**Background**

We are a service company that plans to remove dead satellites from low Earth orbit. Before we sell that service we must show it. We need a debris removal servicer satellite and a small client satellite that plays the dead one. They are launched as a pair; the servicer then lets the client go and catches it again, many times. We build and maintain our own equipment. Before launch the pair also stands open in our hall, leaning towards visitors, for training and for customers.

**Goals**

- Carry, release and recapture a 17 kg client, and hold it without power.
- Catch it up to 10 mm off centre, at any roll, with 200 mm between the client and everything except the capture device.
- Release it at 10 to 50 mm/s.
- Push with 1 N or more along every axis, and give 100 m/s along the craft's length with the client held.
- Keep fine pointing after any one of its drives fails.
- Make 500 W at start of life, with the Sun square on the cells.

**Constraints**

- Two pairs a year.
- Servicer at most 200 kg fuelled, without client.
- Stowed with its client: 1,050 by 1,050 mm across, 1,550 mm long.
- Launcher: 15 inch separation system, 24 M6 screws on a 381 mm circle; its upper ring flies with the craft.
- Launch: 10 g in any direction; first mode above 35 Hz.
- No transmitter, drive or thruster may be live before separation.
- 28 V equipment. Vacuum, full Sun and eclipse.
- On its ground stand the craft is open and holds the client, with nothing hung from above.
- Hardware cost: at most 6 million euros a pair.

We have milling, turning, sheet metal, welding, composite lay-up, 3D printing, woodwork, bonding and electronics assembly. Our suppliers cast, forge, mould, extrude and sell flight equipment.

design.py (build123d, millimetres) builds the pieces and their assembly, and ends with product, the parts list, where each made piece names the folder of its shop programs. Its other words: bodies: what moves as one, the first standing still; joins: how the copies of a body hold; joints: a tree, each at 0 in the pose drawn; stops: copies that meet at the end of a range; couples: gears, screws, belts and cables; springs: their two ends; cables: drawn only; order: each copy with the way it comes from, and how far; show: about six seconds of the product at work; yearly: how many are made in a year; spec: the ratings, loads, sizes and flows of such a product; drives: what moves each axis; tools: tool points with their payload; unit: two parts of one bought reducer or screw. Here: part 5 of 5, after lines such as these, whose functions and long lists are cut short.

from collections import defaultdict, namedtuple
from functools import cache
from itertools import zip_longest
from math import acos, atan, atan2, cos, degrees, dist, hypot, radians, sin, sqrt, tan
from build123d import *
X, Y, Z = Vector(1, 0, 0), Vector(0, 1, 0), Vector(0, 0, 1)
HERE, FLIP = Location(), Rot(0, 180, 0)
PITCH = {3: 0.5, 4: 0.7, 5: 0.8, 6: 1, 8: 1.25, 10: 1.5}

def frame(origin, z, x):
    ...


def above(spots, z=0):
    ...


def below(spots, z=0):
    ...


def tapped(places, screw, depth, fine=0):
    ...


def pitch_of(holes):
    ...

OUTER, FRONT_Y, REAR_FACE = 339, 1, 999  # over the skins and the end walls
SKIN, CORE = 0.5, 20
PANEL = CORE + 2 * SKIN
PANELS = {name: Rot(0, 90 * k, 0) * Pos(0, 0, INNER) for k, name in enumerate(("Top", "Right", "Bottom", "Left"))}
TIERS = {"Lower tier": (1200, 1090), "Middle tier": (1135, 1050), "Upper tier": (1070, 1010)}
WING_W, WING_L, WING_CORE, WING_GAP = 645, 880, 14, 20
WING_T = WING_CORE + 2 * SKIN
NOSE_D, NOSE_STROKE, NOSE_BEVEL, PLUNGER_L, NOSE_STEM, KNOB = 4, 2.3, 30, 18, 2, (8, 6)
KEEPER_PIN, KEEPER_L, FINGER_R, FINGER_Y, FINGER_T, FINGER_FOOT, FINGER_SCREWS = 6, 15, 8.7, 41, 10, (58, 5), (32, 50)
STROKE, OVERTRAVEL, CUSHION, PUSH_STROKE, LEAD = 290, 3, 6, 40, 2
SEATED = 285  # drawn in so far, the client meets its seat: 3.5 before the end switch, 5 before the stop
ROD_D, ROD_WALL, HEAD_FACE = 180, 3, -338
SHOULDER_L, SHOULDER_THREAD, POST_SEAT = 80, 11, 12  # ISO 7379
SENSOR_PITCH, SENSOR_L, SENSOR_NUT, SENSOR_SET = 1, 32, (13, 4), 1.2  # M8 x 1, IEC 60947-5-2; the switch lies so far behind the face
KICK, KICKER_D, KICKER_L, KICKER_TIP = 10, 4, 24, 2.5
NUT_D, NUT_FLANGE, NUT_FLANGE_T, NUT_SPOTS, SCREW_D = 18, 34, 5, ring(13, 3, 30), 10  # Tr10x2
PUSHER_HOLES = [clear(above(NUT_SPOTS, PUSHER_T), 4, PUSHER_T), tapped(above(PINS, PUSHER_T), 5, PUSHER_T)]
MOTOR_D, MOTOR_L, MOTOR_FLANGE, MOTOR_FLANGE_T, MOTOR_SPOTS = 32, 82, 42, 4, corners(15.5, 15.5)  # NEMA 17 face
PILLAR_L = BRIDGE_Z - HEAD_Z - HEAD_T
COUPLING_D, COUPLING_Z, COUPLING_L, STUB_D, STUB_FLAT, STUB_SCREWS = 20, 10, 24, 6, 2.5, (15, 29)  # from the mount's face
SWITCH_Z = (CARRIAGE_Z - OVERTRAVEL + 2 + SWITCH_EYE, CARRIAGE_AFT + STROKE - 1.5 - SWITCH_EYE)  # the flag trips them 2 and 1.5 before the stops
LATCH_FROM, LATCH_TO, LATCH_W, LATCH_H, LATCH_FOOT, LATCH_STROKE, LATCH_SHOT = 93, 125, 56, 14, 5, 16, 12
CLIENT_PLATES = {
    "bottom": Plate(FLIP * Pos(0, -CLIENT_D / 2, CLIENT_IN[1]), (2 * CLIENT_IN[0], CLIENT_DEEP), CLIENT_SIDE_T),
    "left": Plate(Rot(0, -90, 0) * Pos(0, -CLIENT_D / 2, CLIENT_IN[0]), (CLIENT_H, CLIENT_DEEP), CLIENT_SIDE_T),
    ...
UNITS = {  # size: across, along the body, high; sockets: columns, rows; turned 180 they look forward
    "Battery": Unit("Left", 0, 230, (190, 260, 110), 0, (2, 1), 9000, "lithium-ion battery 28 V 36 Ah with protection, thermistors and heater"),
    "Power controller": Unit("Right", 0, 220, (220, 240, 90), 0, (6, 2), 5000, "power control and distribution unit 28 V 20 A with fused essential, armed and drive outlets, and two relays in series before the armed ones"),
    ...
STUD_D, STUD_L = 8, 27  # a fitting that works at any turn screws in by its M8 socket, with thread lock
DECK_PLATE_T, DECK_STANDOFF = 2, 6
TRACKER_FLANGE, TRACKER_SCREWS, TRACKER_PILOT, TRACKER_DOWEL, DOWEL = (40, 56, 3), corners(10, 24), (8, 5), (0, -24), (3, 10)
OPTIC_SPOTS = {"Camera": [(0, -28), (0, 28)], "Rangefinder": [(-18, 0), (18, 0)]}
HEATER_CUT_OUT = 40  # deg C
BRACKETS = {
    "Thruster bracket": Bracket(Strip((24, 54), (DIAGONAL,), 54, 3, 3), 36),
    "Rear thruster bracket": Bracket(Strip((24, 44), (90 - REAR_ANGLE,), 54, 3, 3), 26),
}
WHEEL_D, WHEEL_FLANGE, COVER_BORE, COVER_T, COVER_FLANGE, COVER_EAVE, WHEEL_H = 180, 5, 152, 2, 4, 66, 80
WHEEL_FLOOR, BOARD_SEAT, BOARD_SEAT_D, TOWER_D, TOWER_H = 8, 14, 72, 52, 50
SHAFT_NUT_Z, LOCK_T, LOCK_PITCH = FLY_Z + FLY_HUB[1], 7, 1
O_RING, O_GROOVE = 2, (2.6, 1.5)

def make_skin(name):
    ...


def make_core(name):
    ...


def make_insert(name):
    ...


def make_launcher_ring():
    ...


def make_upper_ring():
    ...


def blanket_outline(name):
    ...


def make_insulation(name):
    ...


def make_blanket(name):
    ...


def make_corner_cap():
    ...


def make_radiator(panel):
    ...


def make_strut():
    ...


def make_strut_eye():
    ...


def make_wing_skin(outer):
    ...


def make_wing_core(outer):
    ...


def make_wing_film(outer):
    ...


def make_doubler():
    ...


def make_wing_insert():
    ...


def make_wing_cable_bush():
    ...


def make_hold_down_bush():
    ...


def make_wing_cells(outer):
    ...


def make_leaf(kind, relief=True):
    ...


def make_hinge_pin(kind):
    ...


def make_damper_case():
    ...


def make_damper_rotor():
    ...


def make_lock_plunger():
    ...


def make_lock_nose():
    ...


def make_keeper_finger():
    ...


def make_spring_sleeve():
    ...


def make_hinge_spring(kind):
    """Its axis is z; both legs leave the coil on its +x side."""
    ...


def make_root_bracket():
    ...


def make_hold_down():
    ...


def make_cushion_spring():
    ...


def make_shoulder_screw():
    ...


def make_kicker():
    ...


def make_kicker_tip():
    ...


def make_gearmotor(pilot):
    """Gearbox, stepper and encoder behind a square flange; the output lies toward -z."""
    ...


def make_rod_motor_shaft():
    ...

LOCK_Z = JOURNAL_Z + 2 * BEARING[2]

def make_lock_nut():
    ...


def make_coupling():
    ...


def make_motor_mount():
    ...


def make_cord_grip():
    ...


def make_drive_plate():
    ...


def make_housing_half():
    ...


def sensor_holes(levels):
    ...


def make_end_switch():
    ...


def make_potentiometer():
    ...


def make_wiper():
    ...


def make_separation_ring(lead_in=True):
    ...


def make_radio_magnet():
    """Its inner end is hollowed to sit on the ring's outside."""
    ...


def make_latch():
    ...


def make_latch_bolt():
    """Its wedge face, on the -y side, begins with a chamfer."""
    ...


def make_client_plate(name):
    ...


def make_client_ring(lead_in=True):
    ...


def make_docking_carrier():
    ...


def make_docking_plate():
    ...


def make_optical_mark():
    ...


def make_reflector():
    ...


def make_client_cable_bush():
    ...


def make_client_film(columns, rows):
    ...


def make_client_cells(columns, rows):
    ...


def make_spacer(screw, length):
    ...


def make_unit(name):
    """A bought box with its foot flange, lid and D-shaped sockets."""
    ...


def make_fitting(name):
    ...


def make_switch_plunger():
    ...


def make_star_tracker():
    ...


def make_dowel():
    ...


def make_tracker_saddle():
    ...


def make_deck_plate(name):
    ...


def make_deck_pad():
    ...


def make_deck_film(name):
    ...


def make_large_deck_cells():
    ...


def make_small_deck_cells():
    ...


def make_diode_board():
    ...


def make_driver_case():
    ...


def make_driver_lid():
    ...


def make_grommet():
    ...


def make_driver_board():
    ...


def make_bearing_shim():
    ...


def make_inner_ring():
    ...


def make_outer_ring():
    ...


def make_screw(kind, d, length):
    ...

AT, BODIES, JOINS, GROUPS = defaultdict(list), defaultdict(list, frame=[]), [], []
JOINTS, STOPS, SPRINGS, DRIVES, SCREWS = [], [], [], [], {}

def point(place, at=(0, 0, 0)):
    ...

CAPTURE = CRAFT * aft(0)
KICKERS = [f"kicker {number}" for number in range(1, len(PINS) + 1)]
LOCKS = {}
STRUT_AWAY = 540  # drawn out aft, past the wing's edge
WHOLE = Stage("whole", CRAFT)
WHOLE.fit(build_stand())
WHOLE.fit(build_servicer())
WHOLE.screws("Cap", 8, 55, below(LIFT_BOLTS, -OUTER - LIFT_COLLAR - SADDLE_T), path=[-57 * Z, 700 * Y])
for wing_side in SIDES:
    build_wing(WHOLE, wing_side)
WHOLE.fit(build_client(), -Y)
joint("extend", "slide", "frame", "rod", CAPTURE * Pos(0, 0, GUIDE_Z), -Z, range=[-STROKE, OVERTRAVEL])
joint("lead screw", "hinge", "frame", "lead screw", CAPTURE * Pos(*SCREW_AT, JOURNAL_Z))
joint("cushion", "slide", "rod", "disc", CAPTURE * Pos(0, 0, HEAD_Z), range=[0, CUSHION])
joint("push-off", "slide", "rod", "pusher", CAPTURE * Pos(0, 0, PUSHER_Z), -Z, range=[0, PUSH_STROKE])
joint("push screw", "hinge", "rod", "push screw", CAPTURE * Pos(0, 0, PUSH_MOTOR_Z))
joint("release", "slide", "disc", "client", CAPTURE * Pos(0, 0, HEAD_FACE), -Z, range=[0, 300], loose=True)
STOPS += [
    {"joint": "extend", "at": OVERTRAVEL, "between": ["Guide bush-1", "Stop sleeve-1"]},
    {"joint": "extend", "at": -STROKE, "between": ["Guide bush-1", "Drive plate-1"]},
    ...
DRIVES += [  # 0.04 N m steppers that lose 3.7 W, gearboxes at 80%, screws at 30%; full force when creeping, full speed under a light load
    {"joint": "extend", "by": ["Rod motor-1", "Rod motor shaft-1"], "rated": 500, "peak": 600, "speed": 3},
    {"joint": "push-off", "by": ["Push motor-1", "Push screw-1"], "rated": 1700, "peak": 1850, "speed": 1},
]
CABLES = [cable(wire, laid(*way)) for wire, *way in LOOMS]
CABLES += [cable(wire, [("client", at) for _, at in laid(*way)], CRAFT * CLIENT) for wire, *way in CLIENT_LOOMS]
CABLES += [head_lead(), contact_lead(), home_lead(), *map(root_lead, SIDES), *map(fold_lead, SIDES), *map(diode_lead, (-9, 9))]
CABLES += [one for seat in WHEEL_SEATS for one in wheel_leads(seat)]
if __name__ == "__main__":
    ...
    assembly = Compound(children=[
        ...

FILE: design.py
        *[at * make_kicker() for at in AT["Kicker"]],  # Kicker
        *[at * make_kicker_tip() for at in AT["Kicker tip"]],  # Kicker tip
        *[at * make_cushion_spring() for at in AT["Cushion spring"]],  # Cushion spring
        *[at * make_shoulder_screw() for at in AT["Shoulder screw"]],  # Shoulder screw
        AT["Drive plate"][0] * make_drive_plate(),  # Drive plate-1
        AT["Cord grip"][0] * make_cord_grip(),  # Cord grip-1
        *[at * make_inner_ring() for at in AT["Screw bearing inner ring"]],  # Screw bearing inner ring
        *[at * make_outer_ring() for at in AT["Screw bearing outer ring"]],  # Screw bearing outer ring
        AT["Lock nut"][0] * make_lock_nut(),  # Lock nut-1
        *[at * make_bearing_shim() for at in AT["Bearing shim"]],  # Bearing shim
        AT["Motor mount"][0] * make_motor_mount(),  # Motor mount-1
        AT["Coupling"][0] * make_coupling(),  # Coupling-1
        AT["Rod motor"][0] * make_gearmotor(pilot=True),  # Rod motor-1
        AT["Rod motor shaft"][0] * make_rod_motor_shaft(),  # Rod motor shaft-1
        *[at * make_housing_half() for at in AT["Housing half"]],  # Housing half
        AT["Potentiometer"][0] * make_potentiometer(),  # Potentiometer-1
        AT["Potentiometer wiper"][0] * make_wiper(),  # Potentiometer wiper-1
        *[at * make_end_switch() for at in AT["End switch"]],  # End switch
        *[at * make_skin("Left") for at in AT["Left skin"]],  # Left skin
        AT["Left core"][0] * make_core("Left"),  # Left core-1
        *[at * make_insert("Cable bush") for at in AT["Cable bush"]],  # Cable bush
        AT["Battery"][0] * make_unit("Battery"),  # Battery-1
        AT["S-band radio"][0] * make_unit("S-band radio"),  # S-band radio-1
        *[at * make_skin("Right") for at in AT["Right skin"]],  # Right skin
        AT["Right core"][0] * make_core("Right"),  # Right core-1
        AT["Power controller"][0] * make_unit("Power controller"),  # Power controller-1
        AT["Gyro unit"][0] * make_unit("Gyro unit"),  # Gyro unit-1
        AT["X-band radio"][0] * make_unit("X-band radio"),  # X-band radio-1
        *[at * make_skin("Top") for at in AT["Top skin"]],  # Top skin
        AT["Top core"][0] * make_core("Top"),  # Top core-1
        *[at * make_insert("Port insert") for at in AT["Port insert"]],  # Port insert
        AT["Valve driver"][0] * make_unit("Valve driver"),  # Valve driver-1
        AT["Navigation receiver"][0] * make_unit("Navigation receiver"),  # Navigation receiver-1
        AT["Driver case"][0] * make_driver_case(),  # Driver case-1
        AT["Capture driver board"][0] * make_driver_board(),  # Capture driver board-1
        AT["Driver lid"][0] * make_driver_lid(),  # Driver lid-1
        *[at * make_grommet() for at in AT["Loom grommet"]],  # Loom grommet
        AT["Front insulation"][0] * make_insulation("Front"),  # Front insulation-1
        AT["Rear insulation"][0] * make_insulation("Rear"),  # Rear insulation-1
        AT["Top insulation"][0] * make_insulation("Top"),  # Top insulation-1
        AT["Right insulation"][0] * make_insulation("Right"),  # Right insulation-1
        AT["Bottom insulation"][0] * make_insulation("Bottom"),  # Bottom insulation-1
        AT["Left insulation"][0] * make_insulation("Left"),  # Left insulation-1
        AT["Front blanket"][0] * make_blanket("Front"),  # Front blanket-1
        AT["Rear blanket"][0] * make_blanket("Rear"),  # Rear blanket-1
        AT["Top blanket"][0] * make_blanket("Top"),  # Top blanket-1
        AT["Right blanket"][0] * make_blanket("Right"),  # Right blanket-1
        AT["Bottom blanket"][0] * make_blanket("Bottom"),  # Bottom blanket-1
        AT["Left blanket"][0] * make_blanket("Left"),  # Left blanket-1
        AT["Radiator"][0] * make_radiator("Right"),  # Radiator-1
        AT["Deck radiator"][0] * make_radiator("Bottom"),  # Deck radiator-1
        *[at * make_corner_cap() for at in AT["Corner cap"]],  # Corner cap
        AT["Separation ring"][0] * make_separation_ring(),  # Separation ring-1
        AT["Radio magnet"][0] * make_radio_magnet(),  # Radio magnet-1
        *[at * make_latch() for at in AT["Ring latch"]],  # Ring latch
        *[at * make_latch_bolt() for at in AT["Latch bolt"]],  # Latch bolt
        *[at * make_fitting("Arming plug") for at in AT["Arming plug"]],  # Arming plug
        *[at * make_fitting("Umbilical socket") for at in AT["Umbilical socket"]],  # Umbilical socket
        *[at * make_fitting("Service valve") for at in AT["Service valve"]],  # Service valve
        *[at * make_fitting("Wing socket") for at in AT["Wing socket"]],  # Wing socket
        *[at * make_fitting("Separation switch") for at in AT["Separation switch"]],  # Separation switch
        *[at * make_switch_plunger() for at in AT["Switch plunger"]],  # Switch plunger
        AT["X-band antenna"][0] * make_fitting("X-band antenna"),  # X-band antenna-1
        AT["Launcher ring"][0] * make_launcher_ring(),  # Launcher ring-1
        AT["Upper ring"][0] * make_upper_ring(),  # Upper ring-1
        *[at * make_fitting("S-band antenna") for at in AT["S-band antenna"]],  # S-band antenna
        AT["Navigation antenna"][0] * make_fitting("Navigation antenna"),  # Navigation antenna-1
        *[at * make_fitting("Sun sensor") for at in AT["Sun sensor"]],  # Sun sensor
        *[at * make_fitting("Coarse sun sensor") for at in AT["Coarse sun sensor"]],  # Coarse sun sensor
        *[at * make_fitting("Whip antenna") for at in AT["Whip antenna"]],  # Whip antenna
        AT["Tracker saddle"][0] * make_tracker_saddle(),  # Tracker saddle-1
        *[at * make_star_tracker() for at in AT["Star tracker"]],  # Star tracker
        *[at * make_dowel() for at in AT["Dowel"]],  # Dowel
        AT["Large deck plate"][0] * make_deck_plate("Large"),  # Large deck plate-1
        AT["Large deck film"][0] * make_deck_film("Large"),  # Large deck film-1
        AT["Large deck cells"][0] * make_large_deck_cells(),  # Large deck cells-1
        *[at * make_spacer(4, DECK_STANDOFF) for at in AT["Deck spacer"]],  # Deck spacer
        *[at * make_deck_pad() for at in AT["Deck pad"]],  # Deck pad
        AT["Small deck plate"][0] * make_deck_plate("Small"),  # Small deck plate-1
        AT["Small deck film"][0] * make_deck_film("Small"),  # Small deck film-1
        AT["Small deck cells"][0] * make_small_deck_cells(),  # Small deck cells-1
        AT["Diode board"][0] * make_diode_board(),  # Diode board-1
        *[at * make_hold_down() for at in AT["Hold-down"]],  # Hold-down
        *[at * make_strut_eye() for at in AT["Strut eye"]],  # Strut eye
        *[at * make_root_bracket() for at in AT["Root bracket"]],  # Root bracket
        *[at * make_wing_skin(outer=False) for at in AT["Inner wing skin"]],  # Inner wing skin
        *[at * make_wing_core(outer=False) for at in AT["Inner wing core"]],  # Inner wing core
        *[at * make_wing_insert() for at in AT["Wing insert"]],  # Wing insert
        *[at * make_wing_cable_bush() for at in AT["Wing cable bush"]],  # Wing cable bush
        *[at * make_hold_down_bush() for at in AT["Hold-down bush"]],  # Hold-down bush
        *[at * make_wing_film(outer=False) for at in AT["Inner wing film"]],  # Inner wing film
        *[at * make_wing_cells(outer=False) for at in AT["Inner wing cells"]],  # Inner wing cells
        *[at * make_doubler() for at in AT["Hinge doubler"]],  # Hinge doubler
        *[at * make_wing_film(outer=True) for at in AT["Outer wing film"]],  # Outer wing film
        *[at * make_wing_cells(outer=True) for at in AT["Wing cells"]],  # Wing cells
        *[at * make_wing_skin(outer=True) for at in AT["Outer wing skin"]],  # Outer wing skin
        *[at * make_wing_core(outer=True) for at in AT["Outer wing core"]],  # Outer wing core
        *[at * make_leaf("Root") for at in AT["Root leaf"]],  # Root leaf
        *[at * make_spring_sleeve() for at in AT["Spring sleeve"]],  # Spring sleeve
        *[at * make_hinge_spring("Root") for at in AT["Root spring"]],  # Root spring
        *[at * make_hinge_pin("Root") for at in AT["Hinge pin"]],  # Hinge pin
        *[at * make_damper_case() for at in AT["Damper case"]],  # Damper case
        *[at * make_damper_rotor() for at in AT["Damper rotor"]],  # Damper rotor
        *[at * make_lock_plunger() for at in AT["Lock plunger"]],  # Lock plunger
        *[at * make_lock_nose() for at in AT["Lock nose"]],  # Lock nose
        *[at * make_keeper_finger() for at in AT["Keeper finger"]],  # Keeper finger
        *[at * make_spacer(KEEPER_PIN // 2, KEEPER_L) for at in AT["Keeper sleeve"]],  # Keeper sleeve
        *[at * make_leaf("Fold") for at in AT["Fold leaf"]],  # Fold leaf
        *[at * make_hinge_spring("Fold") for at in AT["Fold spring"]],  # Fold spring
        *[at * make_hinge_pin("Fold") for at in AT["Fold pin"]],  # Fold pin
        *[at * make_strut() for at in AT["Wing strut"]],  # Wing strut
        AT["Client bottom plate"][0] * make_client_plate("bottom"),  # Client bottom plate-1
        AT["Client avionics"][0] * make_unit("Client avionics"),  # Client avionics-1
        AT["Client battery"][0] * make_unit("Client battery"),  # Client battery-1
        AT["Client left plate"][0] * make_client_plate("left"),  # Client left plate-1
        AT["Client right plate"][0] * make_client_plate("right"),  # Client right plate-1
        AT["Client top plate"][0] * make_client_plate("top"),  # Client top plate-1
        AT["Client front plate"][0] * make_client_plate("front"),  # Client front plate-1
        AT["Client rear plate"][0] * make_client_plate("rear"),  # Client rear plate-1
        *[at * make_client_film(4, 5) for at in AT["Client front film"]],  # Client front film
        *[at * make_client_film(4, 1) for at in AT["Client row film"]],  # Client row film
        AT["Client short film"][0] * make_client_film(3, 1),  # Client short film-1
        *[at * make_client_cells(4, 5) for at in AT["Client front cells"]],  # Client front cells
        *[at * make_client_cells(4, 1) for at in AT["Client top cells"]],  # Client top cells
        *[at * make_client_cells(4, 1) for at in AT["Client side cells"]],  # Client side cells
        AT["Client short cells"][0] * make_client_cells(3, 1),  # Client short cells-1
        *[at * make_fitting("Client antenna") for at in AT["Client antenna"]],  # Client antenna
        *[at * make_fitting("Client patch") for at in AT["Client patch"]],  # Client patch
        *[at * make_fitting("Client beacon") for at in AT["Client beacon"]],  # Client beacon
        *[at * make_fitting("Client camera") for at in AT["Client camera"]],  # Client camera
        AT["Client lamp"][0] * make_fitting("Client lamp"),  # Client lamp-1
        AT["Radio switch"][0] * make_fitting("Radio switch"),  # Radio switch-1
        AT["Client magnetometer"][0] * make_fitting("Client magnetometer"),  # Client magnetometer-1
        *[at * make_client_cable_bush() for at in AT["Client cable bush"]],  # Client cable bush
        *[at * make_reflector() for at in AT["Reflector"]],  # Reflector
        AT["Client ring"][0] * make_client_ring(),  # Client ring-1
        AT["Docking carrier"][0] * make_docking_carrier(),  # Docking carrier-1
        AT["Docking plate"][0] * make_docking_plate(),  # Docking plate-1
        *[at * make_optical_mark() for at in AT["Optical mark"]],  # Optical mark
        *[at * make_screw("Button", 3, 10) for at in AT["Button screw M3x10, thread lock"]],  # Button screw M3x10, thread lock
        *[at * make_screw("Button", 3, 12) for at in AT["Button screw M3x12, thread lock"]],  # Button screw M3x12, thread lock
        *[at * make_screw("Button", 4, 8) for at in AT["Button screw M4x8, thread lock"]],  # Button screw M4x8, thread lock
        *[at * make_screw("Button", 4, 12) for at in AT["Button screw M4x12, thread lock"]],  # Button screw M4x12, thread lock
        *[at * make_screw("Button", 4, 16) for at in AT["Button screw M4x16, thread lock"]],  # Button screw M4x16, thread lock
        *[at * make_screw("Cap", 10, 80) for at in AT["Cap screw M10x80, thread lock"]],  # Cap screw M10x80, thread lock
        *[at * make_screw("Cap", 3, 10) for at in AT["Cap screw M3x10, thread lock"]],  # Cap screw M3x10, thread lock
        *[at * make_screw("Cap", 3, 20) for at in AT["Cap screw M3x20, thread lock"]],  # Cap screw M3x20, thread lock
        *[at * make_screw("Cap", 3, 40) for at in AT["Cap screw M3x40, thread lock"]],  # Cap screw M3x40, thread lock
        *[at * make_screw("Cap", 3, 8) for at in AT["Cap screw M3x8, thread lock"]],  # Cap screw M3x8, thread lock
        *[at * make_screw("Cap", 4, 10) for at in AT["Cap screw M4x10, thread lock"]],  # Cap screw M4x10, thread lock
        *[at * make_screw("Cap", 4, 12) for at in AT["Cap screw M4x12, thread lock"]],  # Cap screw M4x12, thread lock
        *[at * make_screw("Cap", 4, 14) for at in AT["Cap screw M4x14, thread lock"]],  # Cap screw M4x14, thread lock
        *[at * make_screw("Cap", 4, 16) for at in AT["Cap screw M4x16, thread lock"]],  # Cap screw M4x16, thread lock
        *[at * make_screw("Cap", 4, 25) for at in AT["Cap screw M4x25, thread lock"]],  # Cap screw M4x25, thread lock
        *[at * make_screw("Cap", 4, 50) for at in AT["Cap screw M4x50, thread lock"]],  # Cap screw M4x50, thread lock
        *[at * make_screw("Cap", 4, 8) for at in AT["Cap screw M4x8, thread lock"]],  # Cap screw M4x8, thread lock
        *[at * make_screw("Cap", 5, 20) for at in AT["Cap screw M5x20, thread lock"]],  # Cap screw M5x20, thread lock
        *[at * make_screw("Cap", 5, 25) for at in AT["Cap screw M5x25, thread lock"]],  # Cap screw M5x25, thread lock
        *[at * make_screw("Cap", 6, 14) for at in AT["Cap screw M6x14, thread lock"]],  # Cap screw M6x14, thread lock
        *[at * make_screw("Cap", 8, 20) for at in AT["Cap screw M8x20, thread lock"]],  # Cap screw M8x20, thread lock
        *[at * make_screw("Cap", 8, 55) for at in AT["Cap screw M8x55, thread lock"]],  # Cap screw M8x55, thread lock
        *[at * make_screw("Sunk", 3, 10) for at in AT["Countersunk screw M3x10, thread lock"]],  # Countersunk screw M3x10, thread lock
        *[at * make_screw("Sunk", 5, 30) for at in AT["Countersunk screw M5x30, thread lock"]],  # Countersunk screw M5x30, thread lock
        *[at * make_screw("Sunk", 8, 40) for at in AT["Countersunk screw M8x40, thread lock"]],  # Countersunk screw M8x40, thread lock
        *[at * make_screw("Set", 3, 6) for at in AT["Set screw M3x6, thread lock"]],  # Set screw M3x6, thread lock
        *[at * make_screw("Set", 3, 4) for at in AT["Set screw M3x4, thread lock"]],  # Set screw M3x4, thread lock
    ])

# ================================================================ product

ALU, HARD_ALU, SHEET_ALU, STAINLESS = "aluminium 6061-T6", "aluminium 7075-T6", "aluminium 5052-H32", "stainless steel 304"
BLACK, WHITE, GOLD = "#141416 paint", "#f4f4f2 paint", "#eeb41c gold"
BLACK_ANODISED, GREY_ANODISED, PALE_ANODISED = "#141416 anodised aluminium", "#3a3c40 anodised aluminium", "#c9cacc anodised aluminium"


def made(names, material, finish=None, **more):
    folder = lambda name: name.lower().replace(" ", "_").replace("-", "_")
    return {name: {"folder": folder(name), "material": material, "finish": finish or material, **more} for name in names}


def bought(what, grams, finish, material="aluminium", threads=()):
    return {"bought": what, "grams": grams, "finish": finish, "material": material, **({"threads": list(threads)} if threads else {})}


def thread(d, start, end, male=False, place=HERE, pitch=None):
    return {"male": male, "d": d, "pitch": pitch or PITCH[d], "from": point(place, (0, 0, start)), "to": point(place, (0, 0, end))}


def threads_in(holes):
    return [thread(holes.d, 0, -holes.depth, place=place, pitch=pitch_of(holes)) for place in holes.places]


def fitting(what, grams, finish, material="aluminium"):
    return bought(what, grams, finish, material, [thread(STUD_D, 0, 7 - STUD_L, True)])


def proximity_switch(what):
    return bought(f"inductive proximity switch M8 x 1, 2 mm, 28 V, {what}", 12, "stainless steel", "stainless steel", [thread(8, 0, 26, True, pitch=SENSOR_PITCH)])


def cells(count, finish):
    return bought(f"{count} triple-junction solar cells with cover glass, welded in strings", round(3.6 * count), finish, "glass")


def core(area, thickness):
    return bought(f"aluminium honeycomb core {thickness} mm, cut to outline, edges taped", round(area * thickness * 50e-6), "#2c2d31 paint")


def insulation(name):
    what = "multi-layer insulation, ten vented layers of aluminised polyimide on spacer nets, cut to outline, with earth tab"
    return bought(what, round(blanket_outline(name).area * 300e-6), "aluminium", "polyimide")


BLANKETS = (*PANELS, "Front", "Rear")
SEPARATION_SWITCH = "separation switch 28 V 5 A with sprung plunger, closes when let out"
ROD_MOTOR = "vacuum stepper gearmotor 1.2 A 1.3 ohm for a 28 V chopper, planetary 20:1, 0.64 N m at the output, with encoder"
PUSH_MOTOR = "vacuum stepper gearmotor 1.2 A 1.3 ohm for a 28 V chopper, planetary 64:1, 2 N m at the output, with encoder, thrust bearing and lead screw Tr10x2 with nut"
LEAD_SCREW = "lead screw Tr10x2 with machined end and bronze flange nut"
WHEEL_MOTOR = "frameless brushless motor 38 x 18, 8 poles, 28 V 3 A 1.8 ohm 0.14 N m, with Hall sensor encoder"
LATCH = "latch actuator 28 V 0.3 A, 400 N, 600 N stalled, 16 mm stroke, with self-locking screw, hardened and dry-lubricated wedge bolt, end switches and potentiometer"
DAMPER = "rotary viscous damper 17 x 12, sealed for vacuum, 2 N m s/rad, for a 6 mm shaft with a flat"
LOCK_PLUNGER = "sprung latch plunger M6 with bevelled, hardened and dry-lubricated 4 mm nose, 2 N, 2.3 mm stroke, keyed pull knob with rest position, and locking patch"
KICKER = "sprung probe 4 x 24 of beryllium copper, 10 mm stroke, 0.3 to 0.4 N"
POTENTIOMETER = "linear potentiometer 10 kOhm, 300 mm stroke"
SCREW_BEARING = "angular contact ball bearing 708, 8 x 22 x 7, matched pair"

PIECES = {
    **made([f"{name} skin" for name in PANELS], HARD_ALU),
    **{f"{name} core": core(2 * OUTER * (REAR_FACE - FRONT_Y), CORE) for name in PANELS},
    "Bolt insert": bought("potted through insert for M5, counterbored", 6, "aluminium"),
    "Thread insert": bought("potted insert M4", 4.5, "aluminium", threads=[thread(4, PANEL, 0)]),
    "Port insert": bought("potted insert M8", 8, "aluminium", threads=[thread(STUD_D, PANEL, 0)]),
    "Lift insert": bought("potted through insert for M8, with collar", 16, "aluminium"),
    "Cable bush": bought("potted PEEK cable bush 10 x 13", 1.5, "#c9b99a plastic", "PEEK"),
    **made(["Front wall", "Forward partition", "Aft partition", "Corner rail", "Launcher ring"], ALU),
    **made(["Rear wall"], HARD_ALU),
    "Upper ring": bought("upper ring of a 15 inch separation system, 24 holes on 381", 900, "aluminium"),
    **{f"{name} insulation": insulation(name) for name in BLANKETS},
    **made([f"{name} blanket" for name in BLANKETS] + ["Corner cap"], "PET", GOLD, flexible=True),
    **made(["Radiator", "Deck radiator"], SHEET_ALU, "#a9abad paint"),
    **made(["Jet plate"], STAINLESS, "#2a2622 paint"),
    **made(["Inner wing film", "Outer wing film"], "PET", "#34363c plastic", flexible=True),
    **made(["Large deck film", "Small deck film"], "PET", "#c8505a plastic", flexible=True),
    **made(["Client front film", "Client row film", "Client short film"], "PET", "#e8e6de plastic", flexible=True),
    **made(TIERS, "plywood", "#0b0b0c paint"),
    **made(["Foot plate", "Post", "Saddle plate", "Saddle sleeve"], STAINLESS),
    "Stand nut": {"bought": "ISO7040 M10"},
    **made(["Wing strut"], "mild steel S235", BLACK),
    **made(["Strut eye"], ALU),
    **made(["Inner wing skin", "Outer wing skin"], HARD_ALU, "#34363c paint"),
    **{f"{name} wing core": core(WING_W * WING_L, WING_CORE) for name in ("Inner", "Outer")},
    "Wing insert": bought("potted insert M4, short", 3, "aluminium", threads=[thread(4, WING_T, 0)]),
    "Wing cable bush": bought("potted PEEK cable bush 6 x 9", 0.7, "#c9b99a plastic", "PEEK"),
    **made(["Hold-down bush"], ALU, GREY_ANODISED),
    "Wing cells": cells(135, "#4f86d8 plastic"),
    "Inner wing cells": cells(131, "#4f86d8 plastic"),
    **made(["Hinge doubler"], HARD_ALU, "#4f86d8 paint"),
    **made(["Root leaf"], HARD_ALU, PALE_ANODISED),
    **made(["Fold leaf"], HARD_ALU, GREY_ANODISED),
    **made(["Hinge pin", "Fold pin"], "stainless steel 303"),
    **made(["Spring sleeve", "Guide bush"], "acetal (POM)", "white plastic"),
    **made(["Root spring", "Fold spring", "Cushion spring"], "stainless spring steel 301", "stainless steel"),
    "Damper case": bought(DAMPER, 11, "stainless steel", "stainless steel"),
    "Damper rotor": bought(DAMPER, 4, "stainless steel", "stainless steel"),
    "Lock plunger": bought(LOCK_PLUNGER, 1.7, "stainless steel", "stainless steel", [thread(6, 0, -PLUNGER_L, True)]),
    "Lock nose": bought(LOCK_PLUNGER, 3.5, "steel", "steel"),
    **made(["Keeper finger"], ALU),
    "Keeper sleeve": bought("spacer sleeve 6 x 3.3 x 15", 2.3, "stainless steel", "stainless steel"),
    **made(["Root bracket"], ALU, WHITE),
    "Hold-down": bought("thermal-knife hold-down and release unit 28 V 3 A with seat and cord", 170, "#a39b88 paint", "titanium"),
    **made(["Capture rod", "Guide plate", "Head plate", "Driver case"], ALU, BLACK_ANODISED),
    **made(["Separation ring"], HARD_ALU, BLACK_ANODISED),
    **made(["Magnet disc", "Pusher", "Motor bridge", "Motor mount", "Carriage", "Stop sleeve", "Drive plate"], ALU),
    **made(["Housing half", *BRACKETS, "Wheel bracket"], SHEET_ALU),
    **made(["Driver lid"], SHEET_ALU, BLACK_ANODISED),
    **made(["Push pin"], "titanium grade 2", threads=[thread(5, 2, 8, True)]),
    "Kicker": bought(KICKER, 0.9, "brass", "brass"),
    "Kicker tip": bought(KICKER, 1, "brass", "brass"),
    "Magnet": bought("samarium cobalt pot magnet 20 x 6 in a steel cup, 90 N", 14, "nickel", "steel"),
    **made(["Contact pad"], "rubber", "black rubber"),  # a silicone that gives off no gas in vacuum
    **made(["Cushion bush"], "phosphor bronze"),
    "Shoulder screw": bought("shoulder screw ISO 7379 8 x 80, M6, with locking patch", 39, "stainless steel", "stainless steel", [thread(6, -SHOULDER_L, -SHOULDER_L - SHOULDER_THREAD, True)]),
    "Contact switch": proximity_switch("immune to magnetic fields"),
    "Home switch": proximity_switch("for any metal"),
    "Switch nut": {"bought": "ISO4035 M8x1", "finish": "stainless steel"},
    "Pillar": bought("hexagon pillar M4 x 60", 25, "stainless steel", "stainless steel", [thread(4, 0, -8, True), thread(4, PILLAR_L, PILLAR_L - 10)]),
    "Push motor": bought(PUSH_MOTOR, 340, "stainless steel", "steel", threads_in(tapped(above(MOTOR_SPOTS, MOTOR_FLANGE_T), 3, MOTOR_FLANGE_T))),
    "Push screw": bought(PUSH_MOTOR, 46, "steel", "steel"),
    "Push nut": bought(PUSH_MOTOR, 62, "bronze", "bronze", threads_in(tapped(above(NUT_SPOTS, NUT_FLANGE_T), 4, NUT_FLANGE_T))),
    "Rod motor": bought(ROD_MOTOR, 320, "stainless steel", "steel"),
    "Rod motor shaft": bought(ROD_MOTOR, 10, "steel", "steel"),
    "Lead screw": bought(LEAD_SCREW, 190, "stainless steel", "stainless steel", [thread(8, LOCK_Z, LOCK_Z + LOCK_T + 1, True, pitch=LOCK_PITCH)]),
    "Lead nut": bought(LEAD_SCREW, 72, "bronze", "bronze"),
    "Lock nut": bought("precision lock nut M8x1", 8, "steel", "steel", [thread(8, 0, LOCK_T, pitch=LOCK_PITCH)]),
    "Coupling": bought("Oldham coupling 20 x 24, bores 6, with set screws", 18, "aluminium",
                       threads=threads_in(tapped([frame((COUPLING_D / 2, 0, z), X, Z) for z in STUB_SCREWS], 3, 7))),
    "Screw bearing inner ring": bought(SCREW_BEARING, 4, "steel", "steel"),
    "Screw bearing outer ring": bought(SCREW_BEARING, 9, "steel", "steel"),
    "Bearing shim": bought("laminated shim ring 18 x 22 x 0.2, peeled to preload", 0.2, "stainless steel", "stainless steel"),
    "Bush clip": {**bought("circlip DIN 471 16 x 1", 0.8, "stainless steel", "spring steel"), "flexible": True},
    "Cord grip": bought("potted PEEK cord grip 4 x 12", 2.3, "#c9b99a plastic", "PEEK"),
    "Guide shaft": bought("hardened and ground shaft 12 g6 x 400", 350, "stainless steel", "stainless steel"),
    "Rod liner": bought("wrapped plain bearing 180 x 185, PTFE lined, cut to 30", 330, "dark grey plastic", "steel"),
    "End switch": bought("inductive proximity end switch, 3 mm on any metal, 28 V", 14, "black plastic", threads=threads_in(sensor_holes([0]))),
    "Potentiometer": bought(POTENTIOMETER, 160, "aluminium", threads=threads_in(sensor_holes(SWITCH_Z))),
    "Potentiometer wiper": bought(POTENTIOMETER, 4, "black plastic"),
    "Ring latch": bought(LATCH, 120, BLACK),
    "Latch bolt": bought(LATCH, 17, "stainless steel", "stainless steel"),

    **made([f"Client {name} plate" for name in CLIENT_PLATES], ALU, WHITE),
    **made(["Client ring"], HARD_ALU, PALE_ANODISED),
    **made(["Docking plate"], "stainless steel 430"),
    "Optical mark": bought("retroreflective foil mark 14 mm", 0.05, "white plastic", "plastic"),
    "Reflector": bought("corner cube reflector 18 x 6 in a bonded holder", 3, "#55585c anodised aluminium"),
    "Client cable bush": bought("flanged PEEK cable bush 3.4 x 6", 0.2, "#c9b99a plastic", "PEEK"),
    **made(["Docking carrier"], ALU),
    "Deck spacer": bought("spacer sleeve 8 x 4.3 x 6", 0.6, "aluminium"),
    **made(["Deck pad"], "silicone", "black rubber"),  # a grade that gives off no gas in vacuum
    "Client front cells": cells(20, "#2b2a62 plastic"),
    "Client top cells": cells(4, "#6f9fdc plastic"),
    "Client side cells": cells(4, "#2b2a62 plastic"),
    "Client short cells": cells(3, "#2b2a62 plastic"),
    "Large deck cells": cells(48, "#7598d8 plastic"),
    "Small deck cells": cells(22, "#7598d8 plastic"),
    **made(["Large deck plate", "Small deck plate"], ALU, "#b5606a paint"),
    "Diode board": bought("blocking diode module, 4 x 100 V 1 A", 12, "#e0463c plastic", "plastic"),
    **{name: bought(unit.what, unit.grams, "aluminium" if name == "Valve module" else "#26272b paint") for name, unit in UNITS.items()},
    "Torque rod": bought("magnetic torque rod 15 A m2, 28 V 1 W", 650, "copper", "steel"),
    "S-band antenna": fitting("S-band patch antenna with radome", 130, WHITE),
    "Navigation antenna": bought("satellite navigation patch antenna", 70, WHITE),
    "Sun sensor": bought("fine sun sensor 5 V", 60, "#3b4250 paint"),
    "Coarse sun sensor": fitting("coarse sun sensor on a stalk, with four cells canted 45 degrees, for half the sky", 25, "#3a3a30 paint"),
    "Whip antenna": fitting("ranging link stub antenna", 15, "#5a4a14 paint"),
    "Client antenna": bought("S-band patch antenna", 80, BLACK),
    "Client beacon": fitting("ranging link antenna with radome", 80, "#d9778a paint"),
    "Client patch": bought("satellite navigation patch antenna, small", 35, "#cfc4b4 paint"),
    "Client camera": bought("board camera 5 V in a flat hood", 45, BLACK),
    "Client lamp": bought("LED lamp 28 V 2 W", 20, "aluminium"),
    "Radio switch": bought("sealed reed switch 28 V 1 A in a flanged housing, open while its magnet is within 15 mm", 20, "aluminium"),
    "Radio magnet": bought("samarium cobalt magnet for a reed switch, in a bonded aluminium holder", 15, BLACK_ANODISED),
    "Client magnetometer": bought("three-axis magnetometer 5 V", 70, WHITE),
    "X-band antenna": fitting("X-band horn antenna", 60, "aluminium"),
    "Arming plug": fitting("arming plug and socket 28 V 20 A", 60, "red paint"),
    "Umbilical socket": fitting("umbilical socket 28 V 10 A with data pins", 30, "aluminium"),
    "Wing socket": fitting("keyed bulkhead socket 60 V 6 A", 12, "aluminium"),
    "Service valve": fitting("fill and drain valve 6.35 mm, 25 bar, with sealing cap", 50, "titanium", "titanium"),
    "Separation switch": fitting(SEPARATION_SWITCH, 55, "stainless steel", "stainless steel"),
    "Switch plunger": bought(SEPARATION_SWITCH, 2, "stainless steel", "stainless steel"),
    "Star tracker": {**bought("star tracker 5 V 1 W with a black two-vane baffle, sun exclusion 34 degrees", 170, "aluminium"), "inside": BLACK},
    "Dowel": {"bought": f"ISO2338 {DOWEL[0]}x{DOWEL[1]}"},
    **made(["Tracker saddle", "Rangefinder wedge"], ALU, BLACK_ANODISED),
    "Camera": bought("approach camera with hood 28 V 3 W", 450, "#1e2126 paint", threads=threads_in(tapped(below(OPTIC_SPOTS["Camera"]), 4, 8))),
    "Rangefinder": bought("laser rangefinder with lamp 28 V 6 W", 250, "#1e2126 paint"),
    **made(["Capture driver board", "Wheel driver board"], "FR4", "green plastic"),
    "Propellant tank": bought("titanium diaphragm tank 20 l, 22 bar", 2900, "titanium", "titanium"),
    "Propellant": bought("15 l of ammonium dinitramide monopropellant", 18700, "#d8c98a plastic", "liquid"),
    "Tank heater": bought("polyimide foil heater 28 V 20 W with thermostat, cut-out and thermistor", 30, "#b86a1c plastic", "polyimide"),
    "Line clamp": bought("bonded PEEK stand-off 30 high, with clamp for 6.35 mm tube", 7, "#c9b99a plastic", "PEEK"),
    "Insulating spacer": bought("PEEK spacer sleeve 8 x 4.3 x 6", 0.3, "#c9b99a plastic", "PEEK"),
    "Loom grommet": bought("split six-way cable grommet 40 x 14.5 x 7 of vacuum-grade silicone", 4, "#b5482f rubber", "silicone"),
    "Thruster": bought("4 N monopropellant thruster with valve 28 V and 10 W preheater", 480, "stainless steel", "stainless steel"),
    **made(["Wheel base", "Stator clamp", "Bearing cap", "Wheel cover"], ALU),
    **made(["Wheel shaft", "Wheel spacer", "Snubber", "Flywheel"], "stainless steel 303"),
    "Wheel stator": bought(WHEEL_MOTOR, 85, "copper", "steel"),
    "Wheel rotor": bought(WHEEL_MOTOR, 28, "steel", "steel"),
    "Wheel bearing inner ring": {"bought": "BEARING 608"},
    "Wheel bearing outer ring": {"bought": "BEARING 608"},
    "Wave spring": bought("bearing preload wave spring 22 x 17, 2.5 high, 60 N at 1", 1, "steel", "spring steel"),
    "Flywheel nut": bought("precision lock nut M8x1, balanced", 8, "steel", "steel", [thread(8, 0, LOCK_T, pitch=LOCK_PITCH)]),
    "Cover O-ring": {"bought": f"ORING {COVER_BORE}x{O_RING}"},
    "Feedthrough": bought("hermetic keyed socket M10 with O-ring, 6 pins, 5 A", 12, "stainless steel", "stainless steel", [thread(10, 0, -WHEEL_FLOOR, True)]),
    **{name: {"bought": what, "finish": "stainless steel"} for name, what in SCREWS.items()},
}
PIECES["Pusher"]["threads"] = threads_in(PUSHER_HOLES[1])

WINGS_SHUT = {f"{side} {line}": angle for side in ("left", "right") for line, angle in (("fold", 180), ("root", 90))}
LATCHES = [f"latch {number}" for number in range(1, 5)]
WING_LOCKS = [name for some in LOCKS.values() for name in some]
STAND_GRAMS = 92000  # estimate for base, post, saddle and struts

product = {
    "name": "Debris removal servicer satellite with magnetic capture rod and client",
    "yearly": 2,
    "pieces": PIECES,
    "bodies": BODIES,
    "joins": JOINS,
    "joints": JOINTS,
    "stops": STOPS,
    "couples": [
        {"follows": "lead screw", "drive": "extend", "ratio": 360 / LEAD, "between": ["Lead screw-1", "Lead nut-1"], "unit": True},
        {"follows": "push screw", "drive": "push-off", "ratio": 360 / LEAD, "between": ["Push screw-1", "Push nut-1"], "unit": True},
    ],
    "springs": SPRINGS,
    "drives": DRIVES,
    "tools": [{"on": "Magnet disc-1", "at": point(CAPTURE, (0, 0, HEAD_FACE)), "payload_kg": 17}],
    "cables": CABLES,
    "order": GROUPS + WHOLE.steps,
    "show": [
        {"move": {"push-off": CUSHION + KICK, **dict.fromkeys(KICKERS, KICK), "wheel 1": 360, "wheel 3": -360}, "seconds": 0.3},
        {"move": {"push-off": PUSH_STROKE, "release": PUSH_STROKE - CUSHION - KICK}, "seconds": 0.3},
        {"move": {"release": 200, "push-off": 0, **dict.fromkeys(KICKERS, 0), "left strut": STRUT_AWAY, "right strut": STRUT_AWAY}, "seconds": 0.8},
        {"move": {"release": 0, "cushion": CUSHION, "wheel 2": 360, "wheel 4": -360}, "seconds": 0.8},
        {"move": {"extend": -SEATED, "cushion": 0, **dict.fromkeys(WING_LOCKS, NOSE_STROKE)}, "seconds": 1},
        {"move": {"left fold": 180, "right fold": 180, **dict.fromkeys(LATCHES, LATCH_SHOT)}, "seconds": 0.8},
        {"move": WINGS_SHUT, "seconds": 0.6},
        {"move": {"left root": 0, "right root": 0, **dict.fromkeys(LATCHES, 0)}, "seconds": 0.6},
        {"move": {"left fold": 0, "right fold": 0, "extend": 0}, "seconds": 1},
        {"move": {"left strut": 0, "right strut": 0, **dict.fromkeys(WING_LOCKS, 0)}, "seconds": 0.4},
    ],
    "spec": {
        "grams": 176000 + 17000 + STAND_GRAMS, "volts": 28, "mates": [["Launcher ring-1", "PCD 381"]],
        "hot": {"Tank heater-1": HEATER_CUT_OUT, "Tank heater-2": HEATER_CUT_OUT},
    },
}
